We are a young company that supplies children's therapy centres. Children who walk late or weakly, after cerebral palsy or a spinal illness, need hundreds of guided steps a week, and a therapist's hands tire first. We need a wearable walking exoskeleton that helps both hips and both knees of a small child, and we want the first sets in use this year.

The child carries her own weight and keeps her own shoes and ankle splints. One set serves several children a day, so a therapist must refit it quickly. The child must be able to sit down in it, and to move her legs with the power off. One hand must be able to cut the power to all joints. It is used indoors, over thin clothes, and will be assessed to IEC 60601-1.

We assemble and test in our own workshop. We have printers, a small machine room and a sewing table, and regular suppliers for castings, mouldings, sheet metal, machined parts, gears, textiles and circuit boards.

| Target or limit | Value |
|---|---|
| Volume | 50 sets a year |
| Wearer's height | 90 to 115 cm |
| Hip axis to knee axis | 175 to 225 mm, set without tools |
| Waist | 490 to 560 mm |
| Peak torque, each hip and knee | 3 N m |
| Joint speed in walking | hip 200, knee 350 deg/s |
| Hip movement | 20 deg back to 90 deg forward |
| Knee movement | straight to 95 deg |
| Most that a drive may ever put on a joint | 5 N m |
| Mass, ready to walk | 2.1 kg at most |
| Width over all, legs straight | 320 mm at most |
| Walking on one charge | 1 hour |
| Surfaces that touch the child | 41 °C at most, in a room at 25 °C |
| Parts and assembly | €5,000 a set at most |

---

**What a small child's stride asks for**

The peak is 3 N m at each joint, and the knee must swing at 350 deg/s. The drive may never exceed 5 N m. I also assume a 20 N m blow when a leg swings hard against the end of its travel.

**Decisions**

1. **Drives at the joints, nothing under the foot.** Motors in a back box would keep the legs light. But 3 N m on a pulley of 20 mm radius means 150 N in a cable that crosses a moving hip, and its friction would resist the child when the power is off. So each hip and knee carries its own drive on the outside of the leg. A foot plate is left out, because the child bears her own weight. A belt carries the set, and controller and battery ride on the small of the back.

2. **One drive design for four joints.** This gives 200 equal drives a year, with one set of gears, boards and spares. Hip and knee differ in housings, links and stops.

3. **A ratio between heat and speed.** The motor is a flat 32 x 11 mm type with 26 mN m/A and 2.1 ohm, on 14.4 V. At 30:1, 3 N m would need 5.5 A and lose 63 W in the winding. At 100:1 the joint would run only 317 deg/s with no load. Three spur stages give 44/12 x 53/13 x 52/13 = 59.8. At 70% efficiency, 2.8 A gives 0.026 x 2.8 x 59.8 x 0.7 = 3.0 N m, and 1.4 A gives 1.5 N m. No-load speed is 530 deg/s. Strain-wave gears would be more compact, but four at perhaps €400 each would take a third of the cost limit.

4. **Motor beside the joint axis.** Over the axis it would sit on the angle sensor's board, whose top is at 23.4 mm. With 11 mm of motor and 1.6 mm of cover that makes 36 mm before the board's components have any room. Beside the axis it lies on the gearcase lid, the gears fold back under it, and the unit is about 35 mm thick.

5. **A torque limit that needs no software.** The second wheel is a ring, clamped on a cone of 30 deg half angle by a disc spring with 555 N. The cone is pressed on until the ring slips at 1.1 N m, which is 1.1 x 4 = 4.4 N m at the joint. On the output the clutch would have to hold four times as much. The angle sensor sits on the output, so a slip loses no position.

6. **Torque measured where the limb's forces don't pass.** The output wheel's rim drives its middle through four spokes, 4 x 1.2 mm, with a strain gauge on each. The limb's side forces go into a 20 x 27 x 4 and an 8 x 16 x 5 bearing, 13.3 mm apart. A tilt of 8 N m loads each with 600 N.

7. **Hard stops in the case.** Steel pins on the link run in two arc slots at 16 mm radius. Two land together, nearly opposite, so 20 N m puts 625 N on each. The 3 mm nose then bends at about 350 MPa, which quenched and tempered 42CrMo4 bears. The hip stops at -28 and 103 deg, the knee at -1 and 106.

8. **Refitting by latch.** The knee unit slides on the thigh link from 170 to 230 mm in steps of 5. The hip unit has five heights, and slides 29 mm fore and aft on its rail, where one screw clamps it. The latch tooth's flanks are arcs about its pivot, so a push on the slide doesn't lift it.

9. **Sideways leg movement from the belt.** The hanger fills the 8.5 mm between rail and hip unit. A hinge there would widen the set, so the belt's polypropylene stiffener flexes, 15 deg each way.

10. **Links from aluminium plate.** Both are 7075, the shank frame 2.66 mm thick and the thigh link 4 mm. At long settings the thigh link's rack is exposed, with a net section 11.5 mm wide. At 2.66 mm that would yield at about 6.8 N m of sideways bending, less than the 8 N m of tilt I reckon with at the bearings, and a link that folds can bring the child down. At 4 mm it yields at 15 N m; fatigue is still to be worked out. The thigh link is laser cut, then its rack is milled, and a recess that lets it take the same hub screws as the shank frame; the shank frame is cut and rolled to clear the calf.

11. **No plastic tooling.** Besides the belt's sheet stiffeners there are 19 different plastic shapes. Moulds at about €4,000 each would add €1,520 to each of the first 50 sets, so all 19 are sintered in PA12. This also allows handed housings and closed ducts.

12. **Supply.** A four-cell 32 Wh pack feeds all joints. Each driver draws 2 A at most, so four take 8 A of the pack's 10. Each leg's supply runs through its own contact of one stop button on the box's right side. A fuse that opens in mid-step takes the help from a leg and can make the child fall, so the fuses are rated above the peaks: 5 A for a leg's 4 A, which is what the stop button's contacts carry, and 10 A for the 8 A of all four, which is what the battery's contacts carry. The leg cables have supply cores of 0.5 mm², and their plugs and sockets are rated at 6 A. There is no brake.

13. **Cables that survive sitting.** One cable runs from the box to each hip unit and another on to the knee. The second slides in two eyes, and a loop behind the knee unit holds its slack.

**Making**

- Sintered PA12: housings, covers, levers, rails, hangers, box, cuff shells; painted except inside the drives.
- Milled 6061: gearcases and lids, with the bearing seats of each in one set-up.
- Turned, hobbed, hardened and ground 16MnCr5: shafts and wheels.
- Turned: output hubs in 7075; stop pins and clutch cones in 42CrMo4.
- Laser cut: links in 7075, slot nuts in stainless steel.
- Coiled from stainless wire: latch springs.
- Cut and sewn: foam pads, webbing, belt stiffeners.
- Bought: motors, bearings, disc springs, gauges, battery, switches, plugs, buckles, screws.

**Assembly and service**

1. Build the output with its wheel, gauges and coiled lead. Set each clutch to 1.1 N m.
2. Mesh the three shafts, lower them into the case together, grease, and close the lid with its motor.
3. Add thermal pad and board, then screw the drive into its housing.
4. On hip units slide in the hanger and fit its end screws. Add latch and cover, then the link.
5. Join the knee units to the thigh links; fit cuffs and straps.
6. Sew the belt, screw on box and rails, plug in the cables, push in the battery, and zero the torque bridges.

Four screws from behind release a unit's cover, once the hip's rail is off the belt or the knee unit is off its thigh link. The battery unlatches downward for charging.

**Check against the brief**

- Volume: not shown. The pieces made to our drawings need no injection moulds, but the hours for 200 drives a year are to be worked out.
- First sets this year: not shown. Delivery times, firmware and assessment must be planned.
- Wearer's height: to be tested on children.
- Hip to knee: met, 170 to 230 mm for 175 to 225.
- Waist: to be tested. The closure grips anywhere on the belt's loop-faced left half.
- Peak torque: to be tested. The calculated 3.05 N m rests on an assumed efficiency of 70%, and the 2 A limit allows it only up to about 160 deg/s. If the test shows less than 3 N m, the driver's 2.8 A must rise, and above 3 A the motor's plug must be a stronger one.
- Speed: met by calculation at 14.4 V, where both joints reach 420 deg/s at 1.5 N m. On a nearly empty battery it is about 360, which leaves the knee only 3%, so that is to be tested, and the battery's cut-off raised if it is slower.
- Movement: met, hip -25 to 100 deg for -20 to 90, knee 0 to 105 for 0 to 95.
- 5 N m limit: set to 4.4. Drift with wear is to be tested, as is the first slip after a long rest; above 1.25 N m the clutch must be set lower.
- Mass: not shown until a set is weighed. I reckon 1.93 kg, only 8% under the 2.1.
- Width: met, 2 x (108 + 35) = 286 mm of the 320 allowed.
- One hour: to be tested. At an assumed mean draw of 24 W, 32 Wh last 1.3 h.
- 41 °C: to be tested. With 1.5 N m held without pause I estimate 54 °C at the link, 29 °C above the room. That comes from 4.1 W in the winding, which goes with the square of the torque. In walking the gears add their friction: at 0.8 N m and an assumed mean of 140 deg/s the knee gives 2 W, and at 70% efficiency its gears lose 0.8 W, or 6 °C. So the controller holds each joint to 0.8 N m root mean square over any five minutes, which gives 25 + 29 x (0.8 / 1.5)² + 6 = 39 °C. Left out are the driver's heat, which also goes into the gearcase, and the motor's iron loss; if they add over 2 °C, the 0.8 N m must come down. That firmware is still to be written.
- Cost: not costed; quotes are to be gathered. One drive design, spur gears and sintered plastics serve it.
- Free legs with power off: to be tested. The geared rotor will be felt.
- One-hand stop: met, though the button is on the right only.
- Sitting down: to be tested. The joints' travel allows it.
- Quick refitting: to be tested. The hip's fore-and-aft clamp and the shin cuff's height need a hex key.
- Own shoes and ankle splints: nothing reaches the foot, but the shin cuff's fit over a tall splint is to be tested.
- IEC 60601-1: to be tested, once the risk file is written.

**Weak spots still open**

- At the longest thigh, full hip flexion draws an estimated 91 mm of cable from a loop that holds 98. That is too close for an estimate: measure it on the first leg, and lengthen the loop if it pulls tight.
- A 20 N m blow at the hip also reaches the belt, where the screw holes must be tested, as must the belt's 15 deg of flex.

design.py (build123d, millimetres) builds the pieces and their assembly, and ends with product, the parts list, where each made piece names the folder of its shop programs. Its other words: bodies: what moves as one, the first standing still; joins: how the copies of a body hold; joints: a tree, each at 0 in the pose drawn; stops: copies that meet at the end of a range; couples: gears, screws, belts and cables; springs: their two ends; cables: drawn only; order: each copy with the way it comes from, and how far; show: about six seconds of the product at work; stands: false if it is held, hung or bolted down; mounted: what a wall, door or bench holds; bends: pressed aside as the other moves; yearly: how many are made in a year; spec: the ratings, loads, sizes and flows of such a product; drives: what moves each axis; tolerances: datums, sizes and fits that matter, by piece. Part 1 of 3:

FILE: design.py
"""Wearable hip and knee walking-assist robot for children of 90 to 115 cm.

The wearer faces -x. Pieces of a drive unit are built round its joint axis: x across the unit (rearward on the
left leg), y up along it, z outward from its inner face.
"""
import math
from functools import cache

from build123d import *


# ---- skeleton and pose
HIP_Z, UNIT_Y = 380.6, 108                  # the hip axis over the lowest cuff; the units' inner faces from the middle
THIGH, THIGH_RANGE = 190, (170, 230)        # hip to knee as set, and its adjustment
HIP_RANGE, KNEE_RANGE = (-25, 100), (0, 105)    # flexion from upright
SIDE_PLAY = 15                              # of a leg, by the belt's flex
LEFT, RIGHT = 1, -1                         # which way a unit's x axis points: rearward, forward
HIP_POSE, KNEE_POSE = {LEFT: -7.5, RIGHT: -1}, {LEFT: 9.5, RIGHT: 0}

# ---- skin of a drive unit
UNIT_W, UNIT_END, END_R, TOP_R = 41, 20.5, 10.3, 4
HIP_TOP, KNEE_TOP = 100, 132
WALL, FACE_WALL, FLOOR, EDGE_R, CROWN_R = 1.8, 1.6, 2, 3.2, 170
FACE_LOW = [(-24, 31), (-12, 33.3), (4, 34.5), (20, 34.6), (34, 33.6)]      # (y, z) along the middle of the face
FACE = {HIP_TOP: FACE_LOW + [(46, 30.3), (58, 24.6), (70, 19.3), (82, 15), (94, 11.6), (106, 9)],
        KNEE_TOP: FACE_LOW + [(52, 31.4), (74, 27), (90, 22.6), (107, 17.3), (122, 12.5), (136, 9.4)]}
SEAM_Z = 22.5                               # between the mauve body and the white cover
SEAM = {HIP_TOP: [(-30, SEAM_Z), (36, SEAM_Z), (80, 7), (110, 1.5)], KNEE_TOP: [(-30, SEAM_Z), (64, SEAM_Z), (112, 7), (142, 1.5)]}
LIP_W, LIP_H, LIP_PLAY = 0.8, 1.4, 0.2
SPAR_W = 3.5                                # thickens the walls where they run low
HOOK_W, HOOK_Z, HOOK_BARB, HOOK_PLAY = 10, 21, 0.6, 0.25    # holds the cover's lower end
HOOK_ROOT, HOOK_GAP = 27, 0.6               # the wall is relieved behind the hook, so that it sinters free up to its root
PANEL_W, PANEL_Y, PANEL_R, PANEL_T, PANEL_RISE, LEDGE = 30, (-16.5, 34.5), 7, 1.4, 0.4, 1.5
LUG_X, LUG_Y, LUG_DROP = 34, (21, 64), 0.9
WINDOW_W, WINDOW_FROM, SCOOP_FROM, SCOOP_TO, SCOOP_Z = 19, 9.3, 44.5, 58, 19    # measured down from the unit's top
COVER_SCREW_X, COVER_SCREWS = 15.6, {HIP_TOP: [(49.4, 16), (74.5, 8)], KNEE_TOP: [(75, 16), (124, 3.6)]}    # y and seat
PORT_NECK = 7                               # square neck of the sockets and grommets that the seam traps
LUG_PORT_X, GROMMET_Z, KNEE_PORT_Y = 27, 9, 54
GROMMET_COLLAR, JACKET_IN = (9.6, 9.6, 3), 6    # the grommet is moulded on the cable's jacket, and its collar takes a pull into the lug's wall

# ---- latch
PIVOT_DOWN, PIVOT_Z, PIVOT_D, PIVOT_L, PIVOT_HOLE_D = 20, 3.2, 2, 16, 2.05
LEVER_W, WEB_W, LEVER_OPEN = 18, 8.6, 10
TOOTH_Y, TOOTH_W, TOOTH_Z, TOOTH_R = -20, 8, -3.4, (19.2, 21.75)    # from the pivot; its flanks are arcs about the pivot
SPRING_Y, SPRING_Z, SPRING_D, SPRING_WIRE, SPRING_FITTED, SPRING_FREE = 11.5, 0.2, 7, 0.7, 7, 10.6      # presses with 10 N
SPIGOT = (4.6, 1.1)                         # centres the spring, and stops the lever when it is open
RACK_PITCH, RACK_SLOT, RACK_R, RACK_LEAN = 5, (10.5, 2.9), 1.2, 15  # the slots lean with the tooth's flanks
RUN_ON = 0.6                                # each slide runs this far past its end settings, so that the tooth drops in freely

# ---- gear train of 59.8 to 1, each stage as (module, pinion's teeth, wheel's teeth, pinion's shift)
STAGE_1, STAGE_2, STAGE_3 = (0.4, 12, 44, 0.3), (0.4, 13, 53, 0.4), (0.6, 13, 52, 0.3)
BACKLASH = 0.03
WHEEL_1_Z, WHEEL_2_Z, WHEEL_3_Z = (13.2, 15.2), (10, 12.8), (5.1, 9.6)
SLOW_ANGLE, MOTOR_AT = 75, (-1.5, 23.5)
COLLAR_D, SLOW_COLLAR_D, FAST_SEAT_D, SLOW_SEAT_D = 4, 5.2, 3.5, 5
FAST_PRESS, SLOW_PRESS, HUB_PRESS = 0.016, 0.03, 0.015      # interference of the first wheel, the clutch's cone and the output wheel
FAST_FIT, SLOW_FIT, HUB_FIT = ("H5", "js5"), ("H6", "js5"), ("H5", "js6")       # the limits of their bores and seats, on the sizes as drawn
SMALL_BEARING, SLOW_BEARING = (3, 8, 3), (4, 10, 4)     # 693, open to the case's grease; MR104ZZ beside the last mesh, 240 N of its static 270 when the clutch slips
MAIN_BEARING, TOP_BEARING = (20, 27, 4), (8, 16, 5)     # 6704ZZ, 688ZZ; together they bear a tilt of 8 N m
K5 = 0.005                                  # interference of a bearing on its shaft
BOND = 0.02                                 # play of a seat for retaining compound: the bearings in the case locate the shafts
SLIP, END_PLAY = 0.01, 0.15                 # the bearings in the lid float, so that the lid comes off
HUB_SEAT_D, PILOT_D, PILOT_H, HUB_PCD = 10, 6, 2.4, 14
HUB_KEY, KEY_DEPTHS, KEY_Z = (3, 6), (1.8, 1.4), 5.6    # DIN 6885 A 3 x 3 x 6; its seat in the hub and its way in the wheel
MAGNET, MAGNET_POCKET_D = (6, 2.5), 6.1
WHEEL_LEAD, OUTPUT_LEAD = 0.2, 0.3
HUB_FLANGE = (22, 0.7)                      # bears on the main bearing's inner ring
SPOKES, SPOKE_R, SPOKE_W, SPOKE_Z = 4, (9.3, 13), 4, (5.8, 7)       # the output wheel's web is the torque sensor
GAUGE = (3, 3, 0.3)                         # one on each spoke, so that their sum is the same wherever the pinion stands

# ---- slip clutch in the second wheel: when the joint is stopped dead the rotor runs out in it, and teeth and bearings see 4.4 N m at most
CLUTCH_D, CLUTCH_ANGLE, CLUTCH_BORE = 15, 30, 13        # the wheel's hollow cone: its mouth, half angle and throat
CONE_Z, CONE_SLEEVE = (11.2, 12.6), (7.4, 15.1)         # the cone's face; its sleeve's diameter and top
DISC_SPRING, DISC_FREE, DISC_Z, DISC_PLAY = (15, 5.2, 0.7), 1.25, (9.9, 10.9), 0.2      # pressed from 1.25 to 1 high, it gives 555 N

# ---- cassette in which the gauges' flat lead coils like a clock spring
FLEX_T, FLEX_TURNS = 0.12, 2                # 2 wide, its copper in its middle plane; 125 of it lie in 2 to 2.6 turns, where 1.9 to 3 have room
SPOOL_D, SPOOL_GROOVE, SPOOL_ANGLE = 12.8, (2.6, 0.5), 225      # the lead climbs from the wheel in this groove
CHAMBER_R, CHAMBER_OFF, CHAMBER_Z = 10.9, 3.5, (11, 13.4)       # its middle lies off the axis, away from the gears
CASSETTE_WALL, CASSETTE_PLAY = 0.8, 0.25
EAR_R, EAR_ANGLES, EAR_SEAT_D = 16, (150, 240, 330), 5          # three ears lie in the gearcase's wall, under the lid
FLEX_HOLE = (13.8, 8)                       # the radius and angle at which a chimney takes the lead through the lid
CHIMNEY_D, CHIMNEY_HOLE_D = (3, 4.6), 5.1

# ---- gearcase
CASE_W, CASE_TOP, CASE_R, CASE_TOP_R, CASE_PLAY = 36.8, 44.5, 8.2, 3.5, 0.3
CASE_FLOOR, CASE_H, LID_T, SHOULDER = 4.8, 15.6, 3.8, 0.8
LID_TOP = CASE_H + LID_T
LID_SCREWS = [(-13.4, -13.4), (13.4, -13.4), (-14.6, 41), (14.6, 41)]
DOWELS = [(15.6, 10.2), (-9.5, 41.4)]
HOLLOWS = [(-6.4, 29.4, 10), (-6, 21.5, 10)]        # pockets that save weight: x, y, radius
TAIL_Z, TAIL_ROOT, TAIL_X, TAIL_END, TAIL_R = (3.5, 11), (11.7, 54.5), (5.6, 13.6), 70, 2.5     # a forked tail carries the drive in its body
TAIL_SCREWS = [(side * x, y) for x, y in ((6.5, 50.3), (9.6, 63)) for side in (-1, 1)]
LID_HOLE, DOWEL_HOLE = (9, 7.5), (4.8, 4)   # drilled, and tapped or reamed
STOP_R, STOP_SWING, STOP_SLOT = 16, 131, (3.3, 2.6)
STOP_SLOTS = (70, -100)                     # their middles, from straight down: two pins land together nearly opposite, and their forces cancel
STOP_SHANK, STOP_FLANGE, STOP_NOSE = (4, 2.6), (6, 0.7), (3, 2.6)             # diameter and length; a blow of 20 N m is 625 N on each, and 130 on the main bearing
MOTOR_D, MOTOR_H, MOTOR_PILOT, MOTOR_PCD, MOTOR_CAN = 32, 11, 6, 22, 0.4
MOTOR_KT, MOTOR_OHMS, MOTOR_AMPS, EFFICIENCY = 0.026, 2.1, {"rated": 1.4, "peak": 2.8}, 0.7     # N m an ampere; between two phases
VOLTS, SUPPLY_AMPS = 14.4, 2                # a joint's driver takes no more from the rail
BOARD_SCREWS, BOARD_BOSS_D, BOARD_Z, BOARD_T = [(-14, -6), (14, -6)], 5, 22.2, 1.2
BOARD_W, BOARD_Y, BOARD_R, BOARD_CLEAR = 34, (-16.5, 9.5), 8, 17
HEAT_PAD_W, HEAT_PAD_FREE, HEAT_PAD_AT = 8, 3.5, (-6.5, -11)    # squeezed between board and lid, it takes the driver's heat into the gearcase

# ---- thigh link and shank frame
LINK_T, LINK_GAP, GUIDE_PLAY = 2.66, 1.1, 0.25
LINK_IN = -LINK_GAP - LINK_T                # the inner face of the shank frame and of the hanger's tongue
GUIDE_Z = LINK_IN - GUIDE_PLAY
THIGH_T, HUB_RECESS_D = 4, 22               # the thigh link is thicker, and a recess lets it take the same hub screws
THIGH_IN = -LINK_GAP - THIGH_T
THIGH_GUIDE_Z = THIGH_IN - GUIDE_PLAY
LINK_W, LINK_L, LINK_WINDOW, LINK_WINDOW_Y = 35, 145, (20, 24), -47
HEAD_R, HEAD_BLEND = 20, 10                 # a link's round head, behind its unit, carries the stop pins
RUNNER_X, RUNNER_Y, RUNNER_D = 10.5, 100, 6     # two studs of the knee unit run in slots of the link
SHANK_W, SHANK_L, SHANK_END_Z = 36, 190, -5
SHANK_BOWS = [(-28, 50), (-88, -160)]       # where each bow is level, and its radius
SHANK_RISE, SHANK_END_R = 8, 3

# ---- cuffs
WEB_T, STRAP_H, TAB_H, PAD_T, CUFF_PAD_H = 1.5, 38, 20, 4, 45
BAR_D, BUCKLE_PITCH, EYE_H, CUFF_H = 3, 16, 39.5, 46
WING_T, BAR_TAIL = 4, (1.6, 7)              # a bar's tail lies between the strap's two layers, for a pull of 100 N
THIGH_CUFF = dict(radius=41, front=1, rear=23, eyes=(-128, -70), buckle=-162, tail=2)
SHIN_CUFF = dict(radius=32, front=-5, rear=5, eyes=(-130, -50), buckle=-205, tail=22)
PAD_OPEN = 25                               # degrees by which each end of a pad stops short, so that the cuff draws in
THIGH_CUFF_Y, CUFF_PLATE_T, CLIP_T, CLIP_WALL, CLIP_LIP = 62, 5, 5.5, 3, (3, 2.4)
GUARD_T, GUARD_GAP = 2.4, 0.5               # between the knee and its joint
TENON_L, TENON_H = 12, 3                    # take the thigh cuff's force into the knee unit
CLIP_SCREW_X, CLIP_SCREW_L, CLIP_STEPS, CLIP_HOLE = 9, 6, (0, 10, 20), (3.1, 1.1)       # blind holes in the frame's inner face

# ---- waist belt and hip rails
BELT_Y, BELT_FRONT, BELT_BACK, FRONT_R, BACK_R = 91, -92, 64, 62, 30    # the pad's outer face
RAIL_UP, BELT_H, BELT_T, WEBBING_H = 76, 66, 5, 50      # the belt's middle over the hip axis
BELT_Z = HIP_Z + RAIL_UP
RISE, RAMP, RAMP_R, BINDING_H, BINDING_T = 12, (11, 31), 10, 8, 1
BELT_TAB = (15, 26)
LAP_L, LAP_T, LAP_ANGLE = 9, 0.6, 42        # the lower binding's end laps its start, this far round the left front corner
BUTT_X, BUTT = 7, (0.8, 0.4)                # the upper one's ends meet over the left hip, in a seam this wide and deep
BELT_ENDS, BELT_LAP, CLOSURE_END = (12, -13), 7.2, 192      # y of the pad's left and right end; the right one lies this far inside the left
STIFFENER_LAP = (11, 42)                    # degrees round the front corner, from the rail's end on, that lie under the webbing
PAD_HOLE_D, BELT_HOLE_D = 7, 3.2
INSERT_D, INSERT_L = 4, 4                   # M3 heat-set inserts
RAIL_X, RAIL_H, RAIL_T, RAIL_SLOT_X, RAIL_SLOT_H = (-40, 49), 37, 7, (-31, 42), 13
RAIL_SCREWS = [(x, z) for x in (-21, 30) for z in (-14, 14)]
RAIL_FACE = BELT_Y + WEB_T + RAIL_T - UNIT_Y
TONGUE_W, TONGUE_Y, NECK_WIDE = 24, (38, 106), 16
KEY_L, SLIDE_PLAY, NUT_X, NUT_H, NUT_T = 24, 0.2, (-8, 32), 18, 3.42
CLAMP_X, CLAMP = 26.5, (11, 22, 3.2)        # behind the hip unit
HANGER_SCREWS = [(0, -4), (0, 4)]
ACCESS_D = 8                                                                    # a driver reaches the cover's screw through the nut
HIP_GUIDE_Y, HIP_LIP_T, HIP_TRAVEL, RAIL_LIP = (68, 98), 4, (-15, 5), 3.3
HIP_SLIDE = (HIP_TRAVEL[0] - RUN_ON, HIP_TRAVEL[1] + RUN_ON)
END_SCREW = (HIP_GUIDE_Y[0] + HIP_SLIDE[0] - 2.2, -6.6)                         # y and z; their heads keep the leg on the tongue

# ---- back box: x from its front wall, z from the lower edge of its shell
BOX_AT, BOX_LEAN = (67, 0, BELT_Z - 31), 11
BOX_W, BOX_D, BOX_H, BOX_R, BOX_WALL = 120, 70, 90, 18, 2
ARCH_R, SHOULDER_R, SHOULDER_ANGLE, RIM_R = 135, 52, 9, 5      # the top's crown, the shoulders that take over from it, and its rounded rim
STRIP_D, INLAY = 9, [(9, 54), (11, 66), (48, 74), (75, 89)]
BOSS_AT, BOSS_D, BOSS_H, BOSS_BLEND = (11.5, 14), 18, 2, 2.3
NOTCH, NOTCH_DISH = [(22, -2), (38, 30), (53, 34), (63, -2)], (4.5, 5)
BATTERY_X, BATTERY_W, BATTERY_Z, BATTERY_R = (20, 65), 88, (-9, 44), 9
CATCH_X, CATCH_Z, CATCH_BARB, OVERTRAVEL = 44, 37, 1.8, 0.6
BAY_KEY_Y, BAY_KEY = 20, (2.5, 3)           # a rib in the bay turns a reversed pack away
CONTACT_BODY, CONTACT_EARS, BLADE = (8, 16, 7), [(-9, 0), (9, 0)], (6, 0.8)
BLADE_Y, BLADE_Z = (-5, 0, 5), (-7, 11.5)
LAMP_AT = (58, -10)
STOP_AT, STOP_D, STOP_WALL, STOP_BOSS_D = (40, 58), 16, 3.5, 28                 # the stop button is on the right side, clear of a chair's back
SHELL_SCREWS = [(y, z) for y in (-53.5, 53.5) for z in (32, 51)]
BOX_SCREWS = [(y, z) for y in (-47.5, 47.5) for z in (-16, 26)]                 # from the belt's middle
MAIN_W, MAIN_H, MAIN_AT, MAIN_HOLES = 82, 64, (5.5, 40), (74, 56)

# ---- harness
CABLE_D, BARREL_D, BARREL_L, PLUG_D = 4.5, 6.5, 6, 10
ELBOW_H, ELBOW_REACH, PLUG_L = 20, 8, 29
PLUG_SEAM, PLUG_THUMB = 12, (4, (2, 10.5), 0.8)     # of the straight plug: where its sleeve meets its grip; its thumb pad's width, ends and height
EYE_AT, EYE_YS, EYE_D, EYE_L, EYE_MOUTH = (23.4, 4.5), (104, 50), (5.4, 8.6), 5, 3.8    # the thigh cable slides in two eyes behind the knee unit
LOOP_Y, LOOP_BEND, LOOP_LEAN = 4, 13.5, 88      # its loop holds the slack for sitting at the longest thigh, and so runs on down the unit's rear wall
JOINT_PLUGS = {"bus": (7, -11.8), "motor": (-12.2, 4.5), "hall": (-2, 2.6), "gauge": (13.8, 4.2)}   # on the joint board
MAIN_PLUGS = {"battery": (26, 20), "left": (-35.5, -14), "right": (35.5, -14), "stop": (-26, 13), "lamp": (-26, 22)}

ON_FLOOR = (Align.CENTER, Align.CENTER, Align.MIN)
HANGING = (Align.CENTER, Align.CENTER, Align.MAX)


def polar(radius, angle, centre=(0, 0)):
    return centre[0] + radius * math.cos(math.radians(angle)), centre[1] + radius * math.sin(math.radians(angle))


def bearing_to(a, b):
    return math.degrees(math.atan2(b[1] - a[1], b[0] - a[0]))


def centres(stage):
    return stage[0] * (stage[1] + stage[2]) / 2


def tip_d(module, teeth, shift):
    return module * (teeth + 2 + 2 * shift)


def wheel_d(stage):
    return tip_d(stage[0], stage[2], -stage[3])


def pinion_d(stage):
    return tip_d(stage[0], stage[1], stage[3])


def apex(a, from_a, b, from_b):
    """The point at these distances from a and b, to the right of the line from a to b."""
    d = math.dist(a, b)
    return polar(from_a, bearing_to(a, b) - math.degrees(math.acos((from_a ** 2 + d ** 2 - from_b ** 2) / (2 * from_a * d))), a)


SLOW_AT = polar(centres(STAGE_3), SLOW_ANGLE)
FAST_AT = apex(SLOW_AT, centres(STAGE_2), MOTOR_AT, centres(STAGE_1))
RATIO = math.prod(stage[2] / stage[1] for stage in (STAGE_1, STAGE_2, STAGE_3))
GEAR_ROOMS = [(0, 0, wheel_d(STAGE_3) / 2 + 0.5), (*SLOW_AT, wheel_d(STAGE_2) / 2 + 0.45), (*FAST_AT, wheel_d(STAGE_1) / 2 + 0.45)]
MOTOR_SCREWS = [polar(MOTOR_PCD / 2, a, MOTOR_AT) for a in (10, 130, 250)]
HUB_SCREWS = [polar(HUB_PCD / 2, a) for a in (45, 135, 225, 315)]
GAUGES = [polar(sum(SPOKE_R) / 2, k * 360 / SPOKES) for k in range(SPOKES)]
FLEX_AT, CHAMBER_AT = polar(*FLEX_HOLE), polar(-CHAMBER_OFF, SLOW_ANGLE)
FLEX_EXIT = bearing_to(CHAMBER_AT, FLEX_AT) - math.degrees(math.acos(CHAMBER_R / math.dist(CHAMBER_AT, FLEX_AT)))      # where the lead leaves the chamber's wall
EARS = [polar(EAR_R, a) for a in EAR_ANGLES]
# the stop pins' angles behind each slot's middle: the hip's one stops 3 degrees outside its range, the knee's two 1 degree outside
HIP_STOPS = [sum(HIP_RANGE) / 2]
KNEE_STOPS = [KNEE_RANGE[0] + 1 - STOP_SWING / 2, STOP_SWING / 2 - KNEE_RANGE[1] - 1]


# ---------------------------------------------------------------- shapes that several pieces use

def block(xs, ys, zs, mode=Mode.ADD):
    """A box between these coordinates, in the part that is being built."""
    with Locations((sum(xs) / 2, sum(ys) / 2, sum(zs) / 2)):
        Box(*(abs(b - a) for a, b in (xs, ys, zs)), mode=mode)


def posts(places, d, zs, mode=Mode.ADD):
    """Upright cylinders between two heights, in the part that is being built."""
    with Locations(*[(x, y, min(zs)) for x, y in places]):
        Cylinder(d / 2, abs(zs[1] - zs[0]), align=ON_FLOOR, mode=mode)


def bores(places, d, zs):
    posts(places, d, zs, Mode.SUBTRACT)


def drilled(places, d, top, depth):
    """Blind holes that end in the drill's point."""
    bores(places, d, (top, top - depth))
    with Locations(*[(x, y, top - depth) for x, y in places]):
        Cone(0, d / 2, 0.3 * d, align=HANGING, mode=Mode.SUBTRACT)


def sinks(places, d, z, way):
    """90 degree countersinks or lead-ins of diameter d in the face at z; way is +1 if that face looks up."""
    with Locations(*[Location((x, y, z), (0 if way > 0 else 180, 0, 0)) for x, y in places]):
        Cone(0, d / 2, d / 2, align=HANGING, mode=Mode.SUBTRACT)


def insert_holes(places, depth):
    """Seats for heat-set inserts, under these locations, with room for the screw's tip."""
    with Locations(*places):
        Cylinder(INSERT_D / 2, INSERT_L, align=HANGING, mode=Mode.SUBTRACT)
        Cylinder(1.7, depth, align=HANGING, mode=Mode.SUBTRACT)


def turned(profile):
    """Revolves (radius, z) points about the z axis, in the part that is being built."""
    with BuildSketch(Plane.XZ) as section:
        Polygon(*profile, align=None)
    revolve(section.sketch, Axis.Z)


def outline(points, radii=(), plane=Plane.XY):
    """A polygon with some corners rounded: radii lists (index of the corner, radius)."""
    with BuildSketch(plane) as sketch:
        Polygon(*points, align=None)
        for i, radius in radii:
            fillet(sketch.vertices().sort_by_distance((*points[i], 0))[0], radius)
    return sketch.sketch


def pad_shape(width, ys, radius, z=0, x=0):
    with BuildSketch(Plane.XY.offset(z)) as sketch:
        with Locations((x, sum(ys) / 2)):
            RectangleRounded(width, abs(ys[1] - ys[0]), radius)
    return sketch.sketch


def pear(a, ra, b, rb, z=0):
    """The outline round two circles."""
    along, flank = bearing_to(a, b), math.degrees(math.acos((ra - rb) / math.dist(a, b)))
    head, tail = [polar(ra, along + turn, a) for turn in (flank, 180, -flank)], [polar(rb, along + turn, b) for turn in (-flank, 0, flank)]
    with BuildSketch(Plane.XY.offset(z)) as sketch:
        with BuildLine():
            for arc, then in ((head, tail), (tail, head)):
                ThreePointArc(*arc)
                Line(arc[-1], then[0])
        make_face()
    return sketch.sketch


def route(pulleys):
    """The way of a band round (x, y, radius) pulleys, left turns positive, ends with radius 0.
    Gives its straights as (start, end, heading) and the turn in degrees that follows each but the last."""
    runs = []
    for (*a, ra), (*b, rb) in zip(pulleys, pulleys[1:]):
        heading = bearing_to(a, b) - math.degrees(math.asin((rb - ra) / math.dist(a, b)))
        runs.append((polar(ra, heading - 90, a), polar(rb, heading - 90, b), heading))
    turns = [math.copysign((math.copysign(1, r) * (b[2] - a[2])) % 360, r) for a, b, (*_, r) in zip(runs, runs[1:], pulleys[1:])]
    return runs, turns


def band(pulleys, thickness, plane=Plane.XY):
    """The section of a strip whose middle follows route(pulleys)."""
    runs, turns = route(pulleys)
    with BuildSketch(plane) as sketch:
        with BuildLine():
            for side in (thickness / 2, -thickness / 2):
                for start, end, heading in runs:
                    Line(polar(side, heading + 90, start), polar(side, heading + 90, end))
                for (*centre, radius), (*_, heading), turn in zip(pulleys[1:], runs, turns):
                    ThreePointArc(*[polar(radius - side, heading - 90 + turn * k, centre) for k in (0, 0.5, 1)])
            for point, heading in ((runs[0][0], runs[0][2]), (runs[-1][1], runs[-1][2])):
                Line(polar(thickness / 2, heading + 90, point), polar(thickness / 2, heading - 90, point))
        make_face()
    return sketch.sketch


def gear(module, teeth, shift, z):
    """The outline of an involute spur gear of 20 degrees at height z, with a tooth on the x axis."""
    pressure, pitch = math.radians(20), module * teeth / 2
    base, tip, root = pitch * math.cos(pressure), tip_d(module, teeth, shift) / 2, pitch - module * (1.25 - shift)
    involute = lambda a: math.tan(a) - a
    thick = module * (math.pi / 2 + 2 * shift * math.tan(pressure)) - BACKLASH
    half = lambda r: math.degrees(thick / (2 * pitch) + involute(pressure) - involute(math.acos(min(base / r, 1))) + (0.1 * module / r if r == root else 0))
    flank, step = [root, pitch + shift * module, tip], 360 / teeth
    at = lambda r, angle: (*polar(r, angle), z)
    edges = []
    for middle in (k * step for k in range(teeth)):
        edges += [Edge.make_three_point_arc(*[at(r, middle - half(r)) for r in flank]), Edge.make_line(at(tip, middle - half(tip)), at(tip, middle + half(tip))),
                  Edge.make_three_point_arc(*[at(r, middle + half(r)) for r in flank[::-1]]), Edge.make_line(at(root, middle + half(root)), at(root, middle + step - half(root)))]
    return Face(Wire(edges))


# ---------------------------------------------------------------- skin of the drive units

def face_z(top, y):
    """Height of the face's middle line at y."""
    return next(za + (zb - za) * (y - ya) / (yb - ya) for (ya, za), (yb, zb) in zip(FACE[top], FACE[top][1:]) if y <= yb)


@cache
def under_face(top, depth=0.0):
    """All that lies deeper than this under the crowned outer face."""
    reach, rows = 38, FACE[top]
    sag = CROWN_R - math.sqrt(CROWN_R ** 2 - reach ** 2)
    with BuildPart() as part:
        for k, (y, z) in enumerate(rows):
            (ya, za), (yb, zb) = rows[max(k - 1, 0)], rows[min(k + 1, len(rows) - 1)]
            z -= depth * math.hypot(1, (zb - za) / (yb - ya))
            with BuildSketch(Plane.XZ.offset(-y)):
                with BuildLine():
                    ThreePointArc((-reach, z - sag), (0, z), (reach, z - sag))
                    Polyline((reach, z - sag), (reach, -12), (-reach, -12), (-reach, z - sag))
                make_face()
        loft()
    return part.part


def unit_plan(top, inset, z):
    x, low, high = UNIT_W / 2 - inset, inset - UNIT_END, top - inset
    return outline([(-x, low), (x, low), (x, high), (-x, high)],
                   [(0, END_R - inset), (1, END_R - inset), (2, TOP_R - inset), (3, TOP_R - inset)], Plane.XY.offset(z))


def lug_plan(inset, z, start=12):
    return pad_shape(LUG_X - inset - start, (LUG_Y[0] + inset, LUG_Y[1] - inset), 2.2 - inset, z, (LUG_X - inset + start) / 2)


def crowned(plan, top, depth, radius):
    """A prism that ends in the face, with a rounded edge."""
    with BuildPart() as part:
        extrude(plan, 45, dir=(0, 0, 1))
        add(under_face(top, depth), mode=Mode.INTERSECT)
        if radius:
            fillet(part.faces().filter_by(GeomType.BSPLINE).sort_by(SortBy.AREA)[-1].edges(), radius)
    return part.part


@cache
def unit_skin(top):
    with BuildPart() as part:
        add(crowned(unit_plan(top, 0, 0), top, 0, EDGE_R))
        if top == HIP_TOP:
            add(crowned(lug_plan(0, 0), top, LUG_DROP, 1.2))
    return part.part


def under_seam(top, rise):
    line = [(y, z + rise) for y, z in SEAM[top]]
    with BuildPart() as part:
        extrude(outline(line + [(line[-1][0], -12), (line[0][0], -12)], [(1, 12), (2, 60)], Plane.YZ), 40, both=True)
    return part.part


def within_wall(top, inset, rise):
    """What lies further in than inset, up to a height over the seam: the lip and its rebate."""
    with BuildPart() as part:
        extrude(unit_plan(top, inset, 0), 30, dir=(0, 0, 1))
        if top == HIP_TOP:
            extrude(lug_plan(inset, 0), 30, dir=(0, 0, 1))
        add(under_seam(top, rise), mode=Mode.INTERSECT)
    return part.part


def cover_screws(top):
    """(x, y, height of the seat between body and cover)."""
    return [(side * COVER_SCREW_X, y, z) for y, z in COVER_SCREWS[top] for side in (-1, 1)]


def ports(top, hand=LEFT):
    """Where the seam traps a socket or grommet; z points out of the wall, from its outer face."""
    z = SEAM_Z - PORT_NECK / 2
    if top == KNEE_TOP:
        return [Plane((hand * UNIT_W / 2, KNEE_PORT_Y, z), (0, -1, 0), (hand, 0, 0)).location]
    return [Plane((hand * LUG_PORT_X, LUG_Y[0], z), (1, 0, 0), (0, -1, 0)).location,
            Plane((hand * LUG_PORT_X, LUG_Y[1], GROMMET_Z), (-1, 0, 0), (0, 1, 0)).location]


@cache
def unit_cover(top):
    with BuildPart() as part:
        add(unit_skin(top))
        add(under_seam(top, 0), mode=Mode.SUBTRACT)
        add(within_wall(top, LIP_W, LIP_H + LIP_PLAY), mode=Mode.SUBTRACT)
        add(cover_room(top), mode=Mode.SUBTRACT)
        # rebate and opening for the panel
        add(over_face(pad_shape(PANEL_W + 0.5, (PANEL_Y[0] - 0.25, PANEL_Y[1] + 0.25), PANEL_R + 0.25, 20), HIP_TOP, PANEL_T - PANEL_RISE + 0.05), mode=Mode.SUBTRACT)
        extrude(pad_shape(PANEL_W - 2 * LEDGE, (PANEL_Y[0] + LEDGE, PANEL_Y[1] - LEDGE), PANEL_R - LEDGE, 20), 20, mode=Mode.SUBTRACT)
        # the lever's window, and the finger scoop below it
        extrude(pad_shape(WINDOW_W, (top - SCOOP_FROM, top - WINDOW_FROM), 1.5), 40, mode=Mode.SUBTRACT)
        add(scoop(top, 0), mode=Mode.SUBTRACT)
        add(cover_bosses(top))
        wall = WALL - UNIT_END
        back = wall + 0.1
        extrude(outline([(wall - 0.2, 28.5), (wall - 0.2, HOOK_ROOT - 0.3), (back, HOOK_ROOT - 0.3), (back, HOOK_Z), (wall - HOOK_BARB, HOOK_Z), (wall + 0.2, LID_TOP + 0.4),
                         (wall + 1.1, LID_TOP + 0.4), (wall + 1.1, 28)], plane=Plane.YZ), HOOK_W / 2, both=True)
        extrude(outline([(back, SEAM_Z), (back, HOOK_ROOT), (back - HOOK_GAP, HOOK_ROOT), (back - HOOK_GAP, SEAM_Z)], [(1, 0.25), (2, 0.25)], Plane.YZ),
                HOOK_W / 2 + HOOK_GAP, both=True, mode=Mode.SUBTRACT)
        for x, y, z in cover_screws(top):
            bores([(x, y)], 1.7, (z, z + 5.7))
    return part.part


def over_face(plan, top, depth):
    with BuildPart() as part:
        extrude(plan, 25, dir=(0, 0, 1))
        add(under_face(top, depth), mode=Mode.SUBTRACT)
    return part.part


def scoop(top, grow):
    """The finger scoop: its floor rises from under the lever's tip to the face."""
    low, high = (top - SCOOP_FROM, SCOOP_Z - 1.2 * grow), (top - SCOOP_TO, face_z(top, top - SCOOP_TO) - 0.6 - 1.2 * grow)
    with BuildPart() as part:
        extrude(pad_shape(WINDOW_W + 2 * grow, (high[0] - grow, low[0] + (0 if grow else 4)), 2 if not grow else 0.5), 40)
        with BuildSketch(Plane.YZ):
            with BuildLine():
                ThreePointArc(low, ((low[0] + high[0]) / 2, (low[1] + high[1]) / 2 - 1.2), high)
                Polyline(high, (high[0] - 3, high[1] + 3), (high[0] - 3, 42), (low[0] + 5, 42), (low[0] + 5, low[1]), low)
            make_face()
        extrude(amount=15, both=True, mode=Mode.INTERSECT)
    return part.part


def cover_room(top):
    """The hollow under a cover, less the panel's ledge and the scoop's floor."""
    with BuildPart() as part:
        add(crowned(unit_plan(top, WALL, 1), top, FACE_WALL, EDGE_R - FACE_WALL))
        if top == HIP_TOP:
            add(crowned(lug_plan(WALL, 1), top, LUG_DROP + FACE_WALL, 0))
        add(over_face(pad_shape(PANEL_W + 2.4, (PANEL_Y[0] - 1.2, PANEL_Y[1] + 1.2), PANEL_R + 1.2, 20), top, 2.05), mode=Mode.SUBTRACT)
        add(scoop(top, 1.3), mode=Mode.SUBTRACT)
    return part.part


def cover_bosses(top):
    with BuildPart() as part:
        for x, y, z in cover_screws(top):
            posts([(x, y)], 5.2, (z, 40))
        add(under_face(top, 1.3), mode=Mode.INTERSECT)
    return part.part


def handed(shape, hand):
    with BuildPart() as part:
        add(shape)
        if hand == RIGHT:
            mirror(about=Plane.YZ, mode=Mode.REPLACE)
    return part.part


def make_hip_cover(hand=LEFT):
    return handed(unit_cover(HIP_TOP), hand)


def make_knee_cover():
    return unit_cover(KNEE_TOP)


def make_panel():
    with BuildPart() as part:
        add(crowned(pad_shape(PANEL_W, PANEL_Y, PANEL_R, 20), HIP_TOP, -PANEL_RISE, 0.6))
        add(under_face(HIP_TOP, PANEL_T - PANEL_RISE), mode=Mode.SUBTRACT)
    return part.part


def spars(top):
    """They carry the leg's sideways bending from the gearcase's seats to the guide."""
    with BuildPart() as part:
        for side in (-1, 1):
            block((side * (UNIT_W / 2 - WALL - SPAR_W), side * (UNIT_W / 2 - WALL)), (TAIL_END + CASE_PLAY, top - WALL), (FLOOR, SEAM_Z))
        add(under_seam(top, 0), mode=Mode.INTERSECT)
        for x, y, z in cover_screws(top):
            bores([(x, y)], 5.8, (z, SEAM_Z))
    return part.part


@cache
def unit_body(top):
    """The mauve tub: walls with a lip, a floor above the gearcase, the latch's seats and the posts of the cover."""
    pivot = top - PIVOT_DOWN
    with BuildPart() as part:
        extrude(unit_plan(top, 0, 0), 30, dir=(0, 0, 1))
        if top == HIP_TOP:
            extrude(lug_plan(0, 0), 30)
        add(under_seam(top, 0), mode=Mode.INTERSECT)
        add(within_wall(top, LIP_W + LIP_PLAY, LIP_H))
        extrude(unit_plan(top, WALL, FLOOR), 30, dir=(0, 0, 1), mode=Mode.SUBTRACT)
        if top == HIP_TOP:
            extrude(lug_plan(WALL, FLOOR, UNIT_W / 2), 30, mode=Mode.SUBTRACT)
            block((UNIT_W / 2 - WALL - 1, UNIT_W / 2 + 1), (LUG_Y[0] + WALL, LUG_Y[1] - WALL), (SEAM_Z - 9, 30), Mode.SUBTRACT)
            block((UNIT_W / 2 - WALL - 1, UNIT_W / 2 + 1), (54, LUG_Y[1] - WALL), (FLOOR, 30), Mode.SUBTRACT)
        extrude(case_plan(CASE_PLAY, -1), FLOOR + 1, dir=(0, 0, 1), mode=Mode.SUBTRACT)
        block((-HOOK_W / 2 - 0.3, HOOK_W / 2 + 0.3), (WALL - UNIT_END - HOOK_BARB - 0.2, 0), (LID_TOP, HOOK_Z + HOOK_PLAY), Mode.SUBTRACT)
        for port in ports(top):
            with Locations(Pos(0, 0, 5) * port * Pos(0, 0, -WALL / 2)):
                Box(PORT_NECK + 0.2, PORT_NECK + 10, WALL + 0.2, mode=Mode.SUBTRACT)
        # the seat of the gearcase's tail, with kerbs that tie it into the walls
        wall, seat = UNIT_W / 2 - WALL, (CASE_TOP + CASE_PLAY, TAIL_END + CASE_PLAY)
        block((-wall, wall), (seat[0], TAIL_ROOT[1] + 0.5), (FLOOR, TAIL_Z[0]))
        for side in (-1, 1):
            block((side * (TAIL_X[0] - 0.5), side * wall), seat, (FLOOR, TAIL_Z[0]))
            block((side * (TAIL_X[1] + CASE_PLAY), side * wall), (seat[0] + TAIL_R, seat[1]), (FLOOR, TAIL_Z[0] + 4))
        add(spars(top))
        # pivot lugs, the opening for the lever's tooth, and the spring's seat
        with BuildSketch(Plane.YZ.offset(PIVOT_L / 2)):
            with Locations((pivot, PIVOT_Z)):
                Circle(3)
        extrude(amount=-PIVOT_L - 2)
        block((-WEB_W / 2 - 0.3, WEB_W / 2 + 0.3), (pivot + TOOTH_Y - 2.4, pivot + 5), (-1, 8), Mode.SUBTRACT)
        with Locations(Plane((-PIVOT_L / 2, pivot, PIVOT_Z), z_dir=(1, 0, 0))):
            Cylinder(PIVOT_HOLE_D / 2, PIVOT_L, align=ON_FLOOR, mode=Mode.SUBTRACT)
        with Locations(Plane((PIVOT_L / 2, pivot, PIVOT_Z), z_dir=(1, 0, 0))):
            Cylinder(PIVOT_D / 2 + 0.15, UNIT_W / 2, align=ON_FLOOR, mode=Mode.SUBTRACT)
        posts([(0, pivot + SPRING_Y)], SPRING_D + 4, (GUIDE_PLAY - LINK_GAP, 0))
        bores([(0, pivot + SPRING_Y)], SPRING_D + 0.6, (SPRING_Z, FLOOR))
        spigot = Vector(SPRING_Y + SPIGOT[0] / 2, SPRING_Z + SPRING_FITTED - SPIGOT[1] - PIVOT_Z).rotate(Axis.Z, -LEVER_OPEN)
        posts([(0, pivot + SPRING_Y)], SPIGOT[0], (SPRING_Z, PIVOT_Z + spigot.Y))
        for x, y, z in cover_screws(top):
            posts([(x, y)], 7, (FLOOR, z))
        (hip_guide if top == HIP_TOP else knee_guide)()
        for x, y, z in cover_screws(top):
            bores([(x, y)], 2.5, (0, z))
            bores([(x, y)], 5, (GUIDE_Z - HIP_LIP_T, z - 1.4))
        bores(TAIL_SCREWS, 4.5, (0, TAIL_Z[0]))
        sinks(TAIL_SCREWS, 8.96, 0, -1)
    return part.part


def hip_guide():
    """Two hooked ribs that slide on the hanger's tongue."""
    edge = TONGUE_W / 2 + GUIDE_PLAY
    for side in (-1, 1):
        block((side * edge, side * (UNIT_W / 2 - 1)), HIP_GUIDE_Y, (GUIDE_Z - HIP_LIP_T, 0))
        block((side * (NECK_WIDE / 2 + 0.4), side * edge), HIP_GUIDE_Y, (GUIDE_Z - HIP_LIP_T, GUIDE_Z))
        block((side * 6, side * edge), HIP_GUIDE_Y, (GUIDE_PLAY - LINK_GAP, 0))


def knee_guide():
    """A channel for the thigh link, which the cuff shell closes, that shell's tenons, the two studs that run in the link's slots, and the cable's eyes."""
    for side in (-1, 1):
        block((side * (LINK_W / 2 + GUIDE_PLAY), side * UNIT_W / 2), (CASE_TOP + 1, KNEE_TOP - TOP_R), (THIGH_GUIDE_Z, 0))
        block((side * (LINK_W / 2 + GUIDE_PLAY), side * UNIT_W / 2), (THIGH_CUFF_Y - TENON_L / 2, THIGH_CUFF_Y + TENON_L / 2), (THIGH_GUIDE_Z - TENON_H, 0))
        block((side * 14.6, side * (LINK_W / 2 + GUIDE_PLAY)), (CASE_TOP + 1, KNEE_TOP - 12), (GUIDE_PLAY - LINK_GAP, 0))
    studs = [(side * RUNNER_X, RUNNER_Y) for side in (-1, 1)]
    posts(studs, RUNNER_D, (THIGH_GUIDE_Z, 6.5))
    bores(studs, 2.2, (THIGH_GUIDE_Z, 5))
    for y in EYE_YS:
        with BuildSketch(Plane.XZ.offset(-y)) as eye:
            with Locations(EYE_AT):
                Circle(EYE_D[1] / 2)
                Circle(EYE_D[0] / 2, mode=Mode.SUBTRACT)
                Rectangle(EYE_D[1], EYE_MOUTH, align=(Align.MIN, Align.CENTER), mode=Mode.SUBTRACT)
        extrude(eye.sketch, EYE_L / 2, both=True)


def make_hip_body(hand=LEFT):
    return handed(unit_body(HIP_TOP), hand)


def make_knee_body(hand=LEFT):
    return handed(unit_body(KNEE_TOP), hand)


def make_lever():
    """Built over its pivot. The tooth locks the slide; lifting the pad's free end draws it out."""
    seat = SPRING_Z + SPRING_FITTED
    with BuildPart() as part:
        with BuildSketch(Plane.YZ):
            with BuildLine():
                ThreePointArc((8, 12.6), (-8, 19), (-24, 26))
                Polyline((-24, 26), (-24, 23.8), (-21, 22.4), (-21, 17.5), (-19.4, 17.5), (8, 8.6), (8, 12.6))
            make_face()
        extrude(amount=LEVER_W / 2, both=True)
        fillet(part.faces().filter_by(GeomType.CYLINDER)[0].edges(), 0.8)
        with BuildSketch(Plane.YZ):
            Polygon((7, 10), (-20, 19), (-20, 6), (-24, 4.5), (-24, FLOOR), (-21.3, FLOOR), (-21.3, -0.6), (-17, -0.6), (-8, 1), (0, 1), (2.4, 3.6), (5, seat),
                    (SPRING_Y + 3.6, seat), (SPRING_Y + 3.6, seat + 1.8), (8, seat + 3.4), align=None)
            with Locations((0, PIVOT_Z)):
                Circle(2.6)
                Circle(PIVOT_D / 2 + 0.15, mode=Mode.SUBTRACT)
            with Locations((-12, 9)):
                Circle(4, mode=Mode.SUBTRACT)
        extrude(amount=WEB_W / 2, both=True)
        # both flanks bear towards the pivot, so that neither a push nor a pull on the slide lifts the tooth
        with BuildSketch(Plane.YZ):
            with Locations((0, PIVOT_Z)):
                Circle(TOOTH_R[1])
                Circle(TOOTH_R[0], mode=Mode.SUBTRACT)
            with Locations((TOOTH_Y, TOOTH_Z)):
                Rectangle(10, FLOOR - TOOTH_Z, align=(Align.CENTER, Align.MIN), mode=Mode.INTERSECT)
        extrude(amount=TOOTH_W / 2, both=True)
        chamfer(part.edges().filter_by(Axis.X).group_by(Axis.Z)[0], 0.3)
        posts([(0, SPRING_Y)], SPIGOT[0], (seat - SPIGOT[1], seat))
    return part.part


# a slot's mouth from the pivot, as the unit hangs with its tooth on the lower flank
RACK_Y = (RACK_SLOT[1] / 2 - TOOTH_R[1]) / math.cos(math.radians(RACK_LEAN)) + (PIVOT_Z + LINK_GAP) * math.tan(math.radians(RACK_LEAN))


def rack_slots(ys, inner=LINK_IN):
    """The slots for a lever's tooth, whose mouths lie at these y in the outer face of a link or tongue."""
    with BuildPart() as part:
        with BuildSketch(*[Location((0, y, -LINK_GAP), (RACK_LEAN, 0, 0)) for y in ys]):
            RectangleRounded(*RACK_SLOT, RACK_R)
        extrude(amount=2 * LINK_T, both=True)
        block((-LINK_W, LINK_W), (min(ys) - RACK_PITCH, max(ys) + RACK_PITCH), (inner, 0), Mode.INTERSECT)
    return part.part


def make_latch_spring():
    with BuildPart() as part:
        posts([(0, 0)], SPRING_D, (0, SPRING_FITTED))
        bores([(0, 0)], SPRING_D - 2 * SPRING_WIRE, (0, SPRING_FITTED))
    return part.part


# ---------------------------------------------------------------- the drive, the same at all four joints

def case_plan(grow, z):
    x, high = CASE_W / 2 + grow, CASE_TOP + grow
    return outline([(-x, -x), (x, -x), (x, high), (-x, high)],
                   [(0, CASE_R + grow), (1, CASE_R + grow), (2, CASE_TOP_R + grow), (3, CASE_TOP_R + grow)], Plane.XY.offset(z))


def case_with_tail(z):
    x, (root, fork), (inner, outer) = CASE_W / 2, TAIL_ROOT, TAIL_X
    right = [((x, -x), CASE_R), ((x, CASE_TOP), CASE_TOP_R), ((root, CASE_TOP), TAIL_R), ((root, fork - 1.5), TAIL_R), ((outer, fork + 1.5), 1),
             ((outer, TAIL_END), 1), ((inner, TAIL_END), 1), ((inner, fork), TAIL_R)]
    corners = right + [((-x, y), r) for (x, y), r in right[::-1]]
    return outline([at for at, _ in corners], [(i, r) for i, (_, r) in enumerate(corners)], Plane.XY.offset(z))


def stop_slots(z):
    with BuildSketch(Plane.XY.offset(z)) as sketch:
        swing = STOP_SWING - math.degrees((STOP_SLOT[0] - STOP_NOSE[0]) / STOP_R)
        for middle in STOP_SLOTS:
            SlotArc(Edge.make_three_point_arc(*[stop_pin_at(middle + k * swing / 2) for k in (-1, 0, 1)]), STOP_SLOT[0])
    return sketch.sketch

def make_gearcase():
    with BuildPart() as part:
        extrude(case_with_tail(0), CASE_H, dir=(0, 0, 1))
        block((-CASE_W, CASE_W), (CASE_TOP, TAIL_END), (TAIL_Z[1], CASE_H), Mode.SUBTRACT)
        block((-CASE_W, CASE_W), (CASE_TOP, TAIL_END), (0, TAIL_Z[0]), Mode.SUBTRACT)
        for x, y, r in GEAR_ROOMS + HOLLOWS:
            bores([(x, y)], 2 * r, (CASE_FLOOR, CASE_H))
        # bearing seats, each with a lead-in and a shoulder that meets the outer ring only; the two loaded ones are open for pushing out
        for at, (_, d, width), shoulder, floor in (((0, 0), MAIN_BEARING, 1, 0), (SLOW_AT, SLOW_BEARING, 0.7, 0), (FAST_AT, SMALL_BEARING, 0.7, CASE_FLOOR - SMALL_BEARING[2] - 0.5)):
            bores([at], d + BOND, (CASE_FLOOR - width, CASE_FLOOR))
            bores([at], d - 2 * shoulder, (floor, CASE_FLOOR))
            lead_in([at], d, CASE_FLOOR, 1)
        extrude(stop_slots(0), STOP_SLOT[1], dir=(0, 0, 1), mode=Mode.SUBTRACT)
        bores(EARS, EAR_SEAT_D, (CHAMBER_Z[1], CASE_H))
        drilled(LID_SCREWS, 2.05, CASE_H, LID_HOLE[0])
        bores(LID_SCREWS, 2.5, (CASE_H - LID_HOLE[1], CASE_H))
        drilled(DOWELS, 1.8, CASE_H, DOWEL_HOLE[0])
        bores(DOWELS, 2, (CASE_H - DOWEL_HOLE[1], CASE_H))     # H7 for m6 dowels
        bores(TAIL_SCREWS, 4, TAIL_Z)
    return part.part


def lead_in(places, d, z, way, size=0.3):
    with Locations(*[Location((x, y, z), (0 if way > 0 else 180, 0, 0)) for x, y in places]):
        Cone(d / 2 - size, d / 2 + size, 2 * size, align=HANGING, mode=Mode.SUBTRACT)


def make_gearcase_lid():
    seat = (CASE_H, LID_TOP - SHOULDER + END_PLAY)
    with BuildPart() as part:
        extrude(case_plan(0, CASE_H), LID_T, dir=(0, 0, 1))
        posts(BOARD_SCREWS, BOARD_BOSS_D, (LID_TOP, BOARD_Z))
        for places, d in (([(0, 0)], TOP_BEARING[1]), ([SLOW_AT, FAST_AT], SMALL_BEARING[1])):
            bores(places, d + SLIP, seat)
            bores(places, d - 1.4, (CASE_H, LID_TOP))
            lead_in(places, d, CASE_H, -1, 0.2)
        bores([MOTOR_AT], MOTOR_PILOT, (CASE_H, LID_TOP))
        bores(MOTOR_SCREWS, 2.4, (CASE_H, LID_TOP))
        sinks(MOTOR_SCREWS, 4.48, CASE_H, -1)
        bores(LID_SCREWS, 2.9, (CASE_H, LID_TOP))
        bores([FLEX_AT], CHIMNEY_HOLE_D, (CASE_H, LID_TOP))
        lead_in([FLEX_AT], CHIMNEY_HOLE_D, CASE_H, -1)
        bores(DOWELS, 2.03, (CASE_H, LID_TOP))
        bores(BOARD_SCREWS, 2, (CASE_H, BOARD_Z))
    return part.part


def hub_profile():
    """(radius, z) from the pilot to the magnet's end."""
    pilot, main, seat, top = PILOT_D / 2 - 0.01, (MAIN_BEARING[0] + K5) / 2, (HUB_SEAT_D + HUB_PRESS) / 2, (TOP_BEARING[0] + K5) / 2
    low, neck = -LINK_GAP - PILOT_H, LID_TOP - SHOULDER - TOP_BEARING[2]
    flange, step = HUB_FLANGE[0] / 2, CASE_FLOOR + HUB_FLANGE[1]
    return [(pilot - 0.3, low), (pilot, low + 0.3), (pilot, -LINK_GAP), (main - 0.4, -LINK_GAP), (main, 0.4 - LINK_GAP), (main, CASE_FLOOR),
            (flange, CASE_FLOOR), (flange, step), (SPOKE_R[0], step), (SPOKE_R[0], SPOKE_Z[0]),
            (seat, SPOKE_Z[0]), (seat, WHEEL_3_Z[1]), (seat - 0.4, WHEEL_3_Z[1] + 1), (seat - 0.4, neck), (top, neck), (top, LID_TOP - 0.3), (top - 0.3, LID_TOP)]


def key_shape():
    """The key's outline on the floor of its seat."""
    with BuildSketch(Plane.YZ.offset(HUB_SEAT_D / 2 - KEY_DEPTHS[0])) as sketch:
        with Locations((0, KEY_Z + HUB_KEY[1] / 2)):
            SlotOverall(HUB_KEY[1], HUB_KEY[0], rotation=90)
    return sketch.sketch


def make_output_hub():
    profile = hub_profile()
    with BuildPart() as part:
        turned([(0, profile[0][1]), *profile, (0, LID_TOP)])
        bores([(0, 0)], MAGNET_POCKET_D, (LID_TOP - MAGNET[1], LID_TOP))
        bores(HUB_SCREWS, 3, (-LINK_GAP, SPOKE_Z[0]))
        extrude(key_shape(), HUB_FLANGE[0] / 2, mode=Mode.SUBTRACT)
    return part.part


def make_first_wheel():
    low, high = WHEEL_1_Z
    with BuildPart() as part:
        extrude(gear(STAGE_1[0], STAGE_1[2], -STAGE_1[3], low), high - low, dir=(0, 0, 1))
        bores([(0, 0)], FAST_SEAT_D, WHEEL_1_Z)
        for z, way in zip(WHEEL_1_Z, (-1, 1)):
            lead_in([(0, 0)], FAST_SEAT_D, z, way, WHEEL_LEAD)
    return part.part


def clutch_r(z):
    """The radius of the clutch's face at this height."""
    return CLUTCH_D / 2 - (WHEEL_2_Z[1] - z) * math.tan(math.radians(CLUTCH_ANGLE))


CLUTCH_FACE = [(CLUTCH_D / 2, WHEEL_2_Z[1]), (CLUTCH_BORE / 2, WHEEL_2_Z[1] - (CLUTCH_D - CLUTCH_BORE) / 2 / math.tan(math.radians(CLUTCH_ANGLE)))]


def make_second_wheel():
    """A toothed ring, which the disc spring in its recess presses up onto the clutch's cone."""
    low, high = WHEEL_2_Z
    with BuildPart() as part:
        extrude(gear(STAGE_2[0], STAGE_2[2], -STAGE_2[3], low), high - low, dir=(0, 0, 1))
        bores([(0, 0)], DISC_SPRING[0] + 2 * DISC_PLAY, (low, DISC_Z[1]))
        with Locations((0, 0, high)):
            Cone(CLUTCH_BORE / 2, CLUTCH_D / 2, high - CLUTCH_FACE[1][1], align=HANGING, mode=Mode.SUBTRACT)
        bores([(0, 0)], CLUTCH_BORE, WHEEL_2_Z)
    return part.part


def cone_profile():
    """(radius, z) from the cone's small end to the sleeve's top."""
    rim, (sleeve, top) = clutch_r(CONE_Z[1]), CONE_SLEEVE
    return [*[(clutch_r(z), z) for z in CONE_Z], (rim, WHEEL_2_Z[1]), (sleeve / 2, WHEEL_2_Z[1]), (sleeve / 2, top)]


def make_clutch_cone():
    """Pressed onto the slow shaft, against the disc spring, until the greased wheel slips at 1.1 N m."""
    with BuildPart() as part:
        turned([(0, CONE_Z[0]), *cone_profile(), (0, CONE_SLEEVE[1])])
        bores([(0, 0)], SLOW_SEAT_D, (CONE_Z[0], CONE_SLEEVE[1]))
        lead_in([(0, 0)], SLOW_SEAT_D, CONE_Z[0], -1, OUTPUT_LEAD)
    return part.part


def spoke_windows(z):
    middle, width = sum(SPOKE_R) / 2, SPOKE_R[1] - SPOKE_R[0]
    end = math.degrees(math.asin((SPOKE_W + width) / 2 / middle))
    with BuildSketch(Plane.XY.offset(z)) as sketch:
        for k in range(SPOKES):
            SlotArc(Edge.make_three_point_arc(*[polar(middle, (k + 0.5) * 360 / SPOKES + side * (180 / SPOKES - end)) for side in (-1, 0, 1)]), width)
    return sketch.sketch


def make_output_wheel():
    """The rim drives the middle through four thin spokes, which carry the joint's torque and none of the limb's forces.
    A key takes the torque on to the hub, and clocks the wheel before its light press fit grips."""
    low, high = WHEEL_3_Z
    with BuildPart() as part:
        extrude(gear(STAGE_3[0], STAGE_3[2], -STAGE_3[3], low), high - low, dir=(0, 0, 1))
        bores([(0, 0)], 2 * SPOKE_R[1], (low, SPOKE_Z[0]))
        with BuildSketch(Plane.XY.offset(high)):
            Circle(SPOKE_R[1])
            Circle(SPOKE_R[0], mode=Mode.SUBTRACT)
        extrude(amount=SPOKE_Z[1] - high, mode=Mode.SUBTRACT)
        extrude(spoke_windows(low), high - low, dir=(0, 0, 1), mode=Mode.SUBTRACT)
        bores([(0, 0)], HUB_SEAT_D, WHEEL_3_Z)
        lead_in([(0, 0)], HUB_SEAT_D, SPOKE_Z[0], -1, OUTPUT_LEAD)
        block((0, HUB_SEAT_D / 2 + KEY_DEPTHS[1]), (-HUB_KEY[0] / 2, HUB_KEY[0] / 2), WHEEL_3_Z, Mode.SUBTRACT)
    return part.part


def make_lead_spool():
    """The drum on the hub's neck to which the lead's inner end is bonded. It straddles the key's end."""
    low, high, neck = WHEEL_3_Z[1], CHAMBER_Z[1], HUB_SEAT_D / 2 - 0.3
    with BuildPart() as part:
        turned([(neck + 0.5, low), (SPOOL_D / 2, low), (SPOOL_D / 2, high), (neck, high), (neck, low + 1.2)])
        with Locations((0, 0, low)):
            Box(SPOOL_D, HUB_KEY[0] + 2 * CASSETTE_PLAY, KEY_Z + HUB_KEY[1] + CASSETTE_PLAY - low, align=(Align.MIN, Align.CENTER, Align.MIN), mode=Mode.SUBTRACT)
        with Locations(Location((*polar(SPOOL_D / 2, SPOOL_ANGLE), low), (0, 0, SPOOL_ANGLE))):
            Box(2 * SPOOL_GROOVE[1], SPOOL_GROOVE[0], high - low, align=ON_FLOOR, mode=Mode.SUBTRACT)
    return part.part


def make_lead_cassette():
    """Shuts the gauges' lead off from the gears: a chamber round the spool, which the top bearing closes, a duct, and a chimney through the lid."""
    (floor, roof), top = CHAMBER_Z, CASE_H - CASSETTE_PLAY
    bottom, mouth = floor - CASSETTE_WALL, CHIMNEY_D[0]
    with BuildPart() as part:
        extrude(pear(CHAMBER_AT, CHAMBER_R + CASSETTE_WALL, FLEX_AT, CHIMNEY_D[1] / 2 + 0.1, bottom), top - bottom, dir=(0, 0, 1))
        with BuildSketch(Plane.XY.offset(roof)):
            for angle, ear in zip(EAR_ANGLES, EARS):
                SlotCenterPoint(polar(EAR_R / 2, angle), ear, EAR_SEAT_D - 2 * CASSETTE_PLAY)
        extrude(amount=top - roof)
        posts([FLEX_AT], CHIMNEY_D[1], (top, LID_TOP))
        bores([CHAMBER_AT], 2 * CHAMBER_R, CHAMBER_Z)
        extrude(pear(polar(CHAMBER_R - mouth - 0.2, FLEX_EXIT, CHAMBER_AT), mouth, FLEX_AT, mouth / 2 + 0.1, floor), roof - floor, dir=(0, 0, 1), mode=Mode.SUBTRACT)
        bores([FLEX_AT], mouth, (roof, LID_TOP))
        bores([(0, 0)], SPOOL_D + 2 * CASSETTE_PLAY + 0.2, (bottom, floor))
        # the roof lies round the top bearing, and stops short on the gears' side, where the bearing covers the chamber
        bores([(0, 0)], TOP_BEARING[1] + 2 * CASSETTE_PLAY, (roof, top))
        with Locations(Location((*polar(TOP_BEARING[1] / 3, SLOW_ANGLE), roof), (0, 0, SLOW_ANGLE))):
            Box(CHAMBER_R, 2 * CHAMBER_R, top - roof, align=(Align.MIN, Align.CENTER, Align.MIN), mode=Mode.SUBTRACT)
    return part.part


def layshaft_steps(stage, teeth_z, seat_d, press, seat_top, lower, lower_collar):
    """(diameter, from z, to z) of a layshaft: journal in the lower bearing, collar, pinion, the wheel's seat, collar, journal."""
    return [(lower[0] + K5, CASE_FLOOR - lower[2], CASE_FLOOR), (lower_collar, CASE_FLOOR, teeth_z[0]), (pinion_d(stage), *teeth_z),
            (seat_d + press, teeth_z[1], seat_top), (min(COLLAR_D, seat_d - 0.1), seat_top, CASE_H), (SMALL_BEARING[0] + K5, CASE_H, CASE_H + SMALL_BEARING[2])]


FAST_STEPS = layshaft_steps(STAGE_2, (WHEEL_2_Z[0] - 0.1, WHEEL_1_Z[0]), FAST_SEAT_D, FAST_PRESS, WHEEL_1_Z[1], SMALL_BEARING, FAST_SEAT_D - 0.1)
SLOW_STEPS = layshaft_steps(STAGE_3, (WHEEL_3_Z[0], DISC_Z[0]), SLOW_SEAT_D, SLOW_PRESS, CONE_SLEEVE[1], SLOW_BEARING, SLOW_COLLAR_D)


def layshaft(stage, steps):
    with BuildPart() as part:
        for d, low, high in steps[:2] + steps[3:]:
            posts([(0, 0)], d, (low, high))
        extrude(gear(stage[0], stage[1], stage[3], steps[2][1]), steps[2][2] - steps[2][1], dir=(0, 0, 1))
        ends = part.edges().filter_by(GeomType.CIRCLE).sort_by(Axis.Z)
        chamfer([ends[0], ends[-1]], 0.3)
    return part.part


def make_fast_shaft():
    return layshaft(STAGE_2, FAST_STEPS)


def make_slow_shaft():
    return layshaft(STAGE_3, SLOW_STEPS)


def make_joint_board():
    with BuildPart() as part:
        x = BOARD_W / 2
        extrude(outline([(-x, BOARD_Y[0]), (x, BOARD_Y[0]), (x, BOARD_Y[1]), (-x, BOARD_Y[1])], [(0, BOARD_R), (1, BOARD_R), (2, 1), (3, 1)]), BOARD_T, dir=(0, 0, 1))
        bores([MOTOR_AT], 2 * BOARD_CLEAR, (0, BOARD_T))
        bores(BOARD_SCREWS, 2.2, (0, BOARD_T))
    return part.part


# ---------------------------------------------------------------- links

def stop_pin_at(angle):
    return polar(STOP_R, -90 + angle)
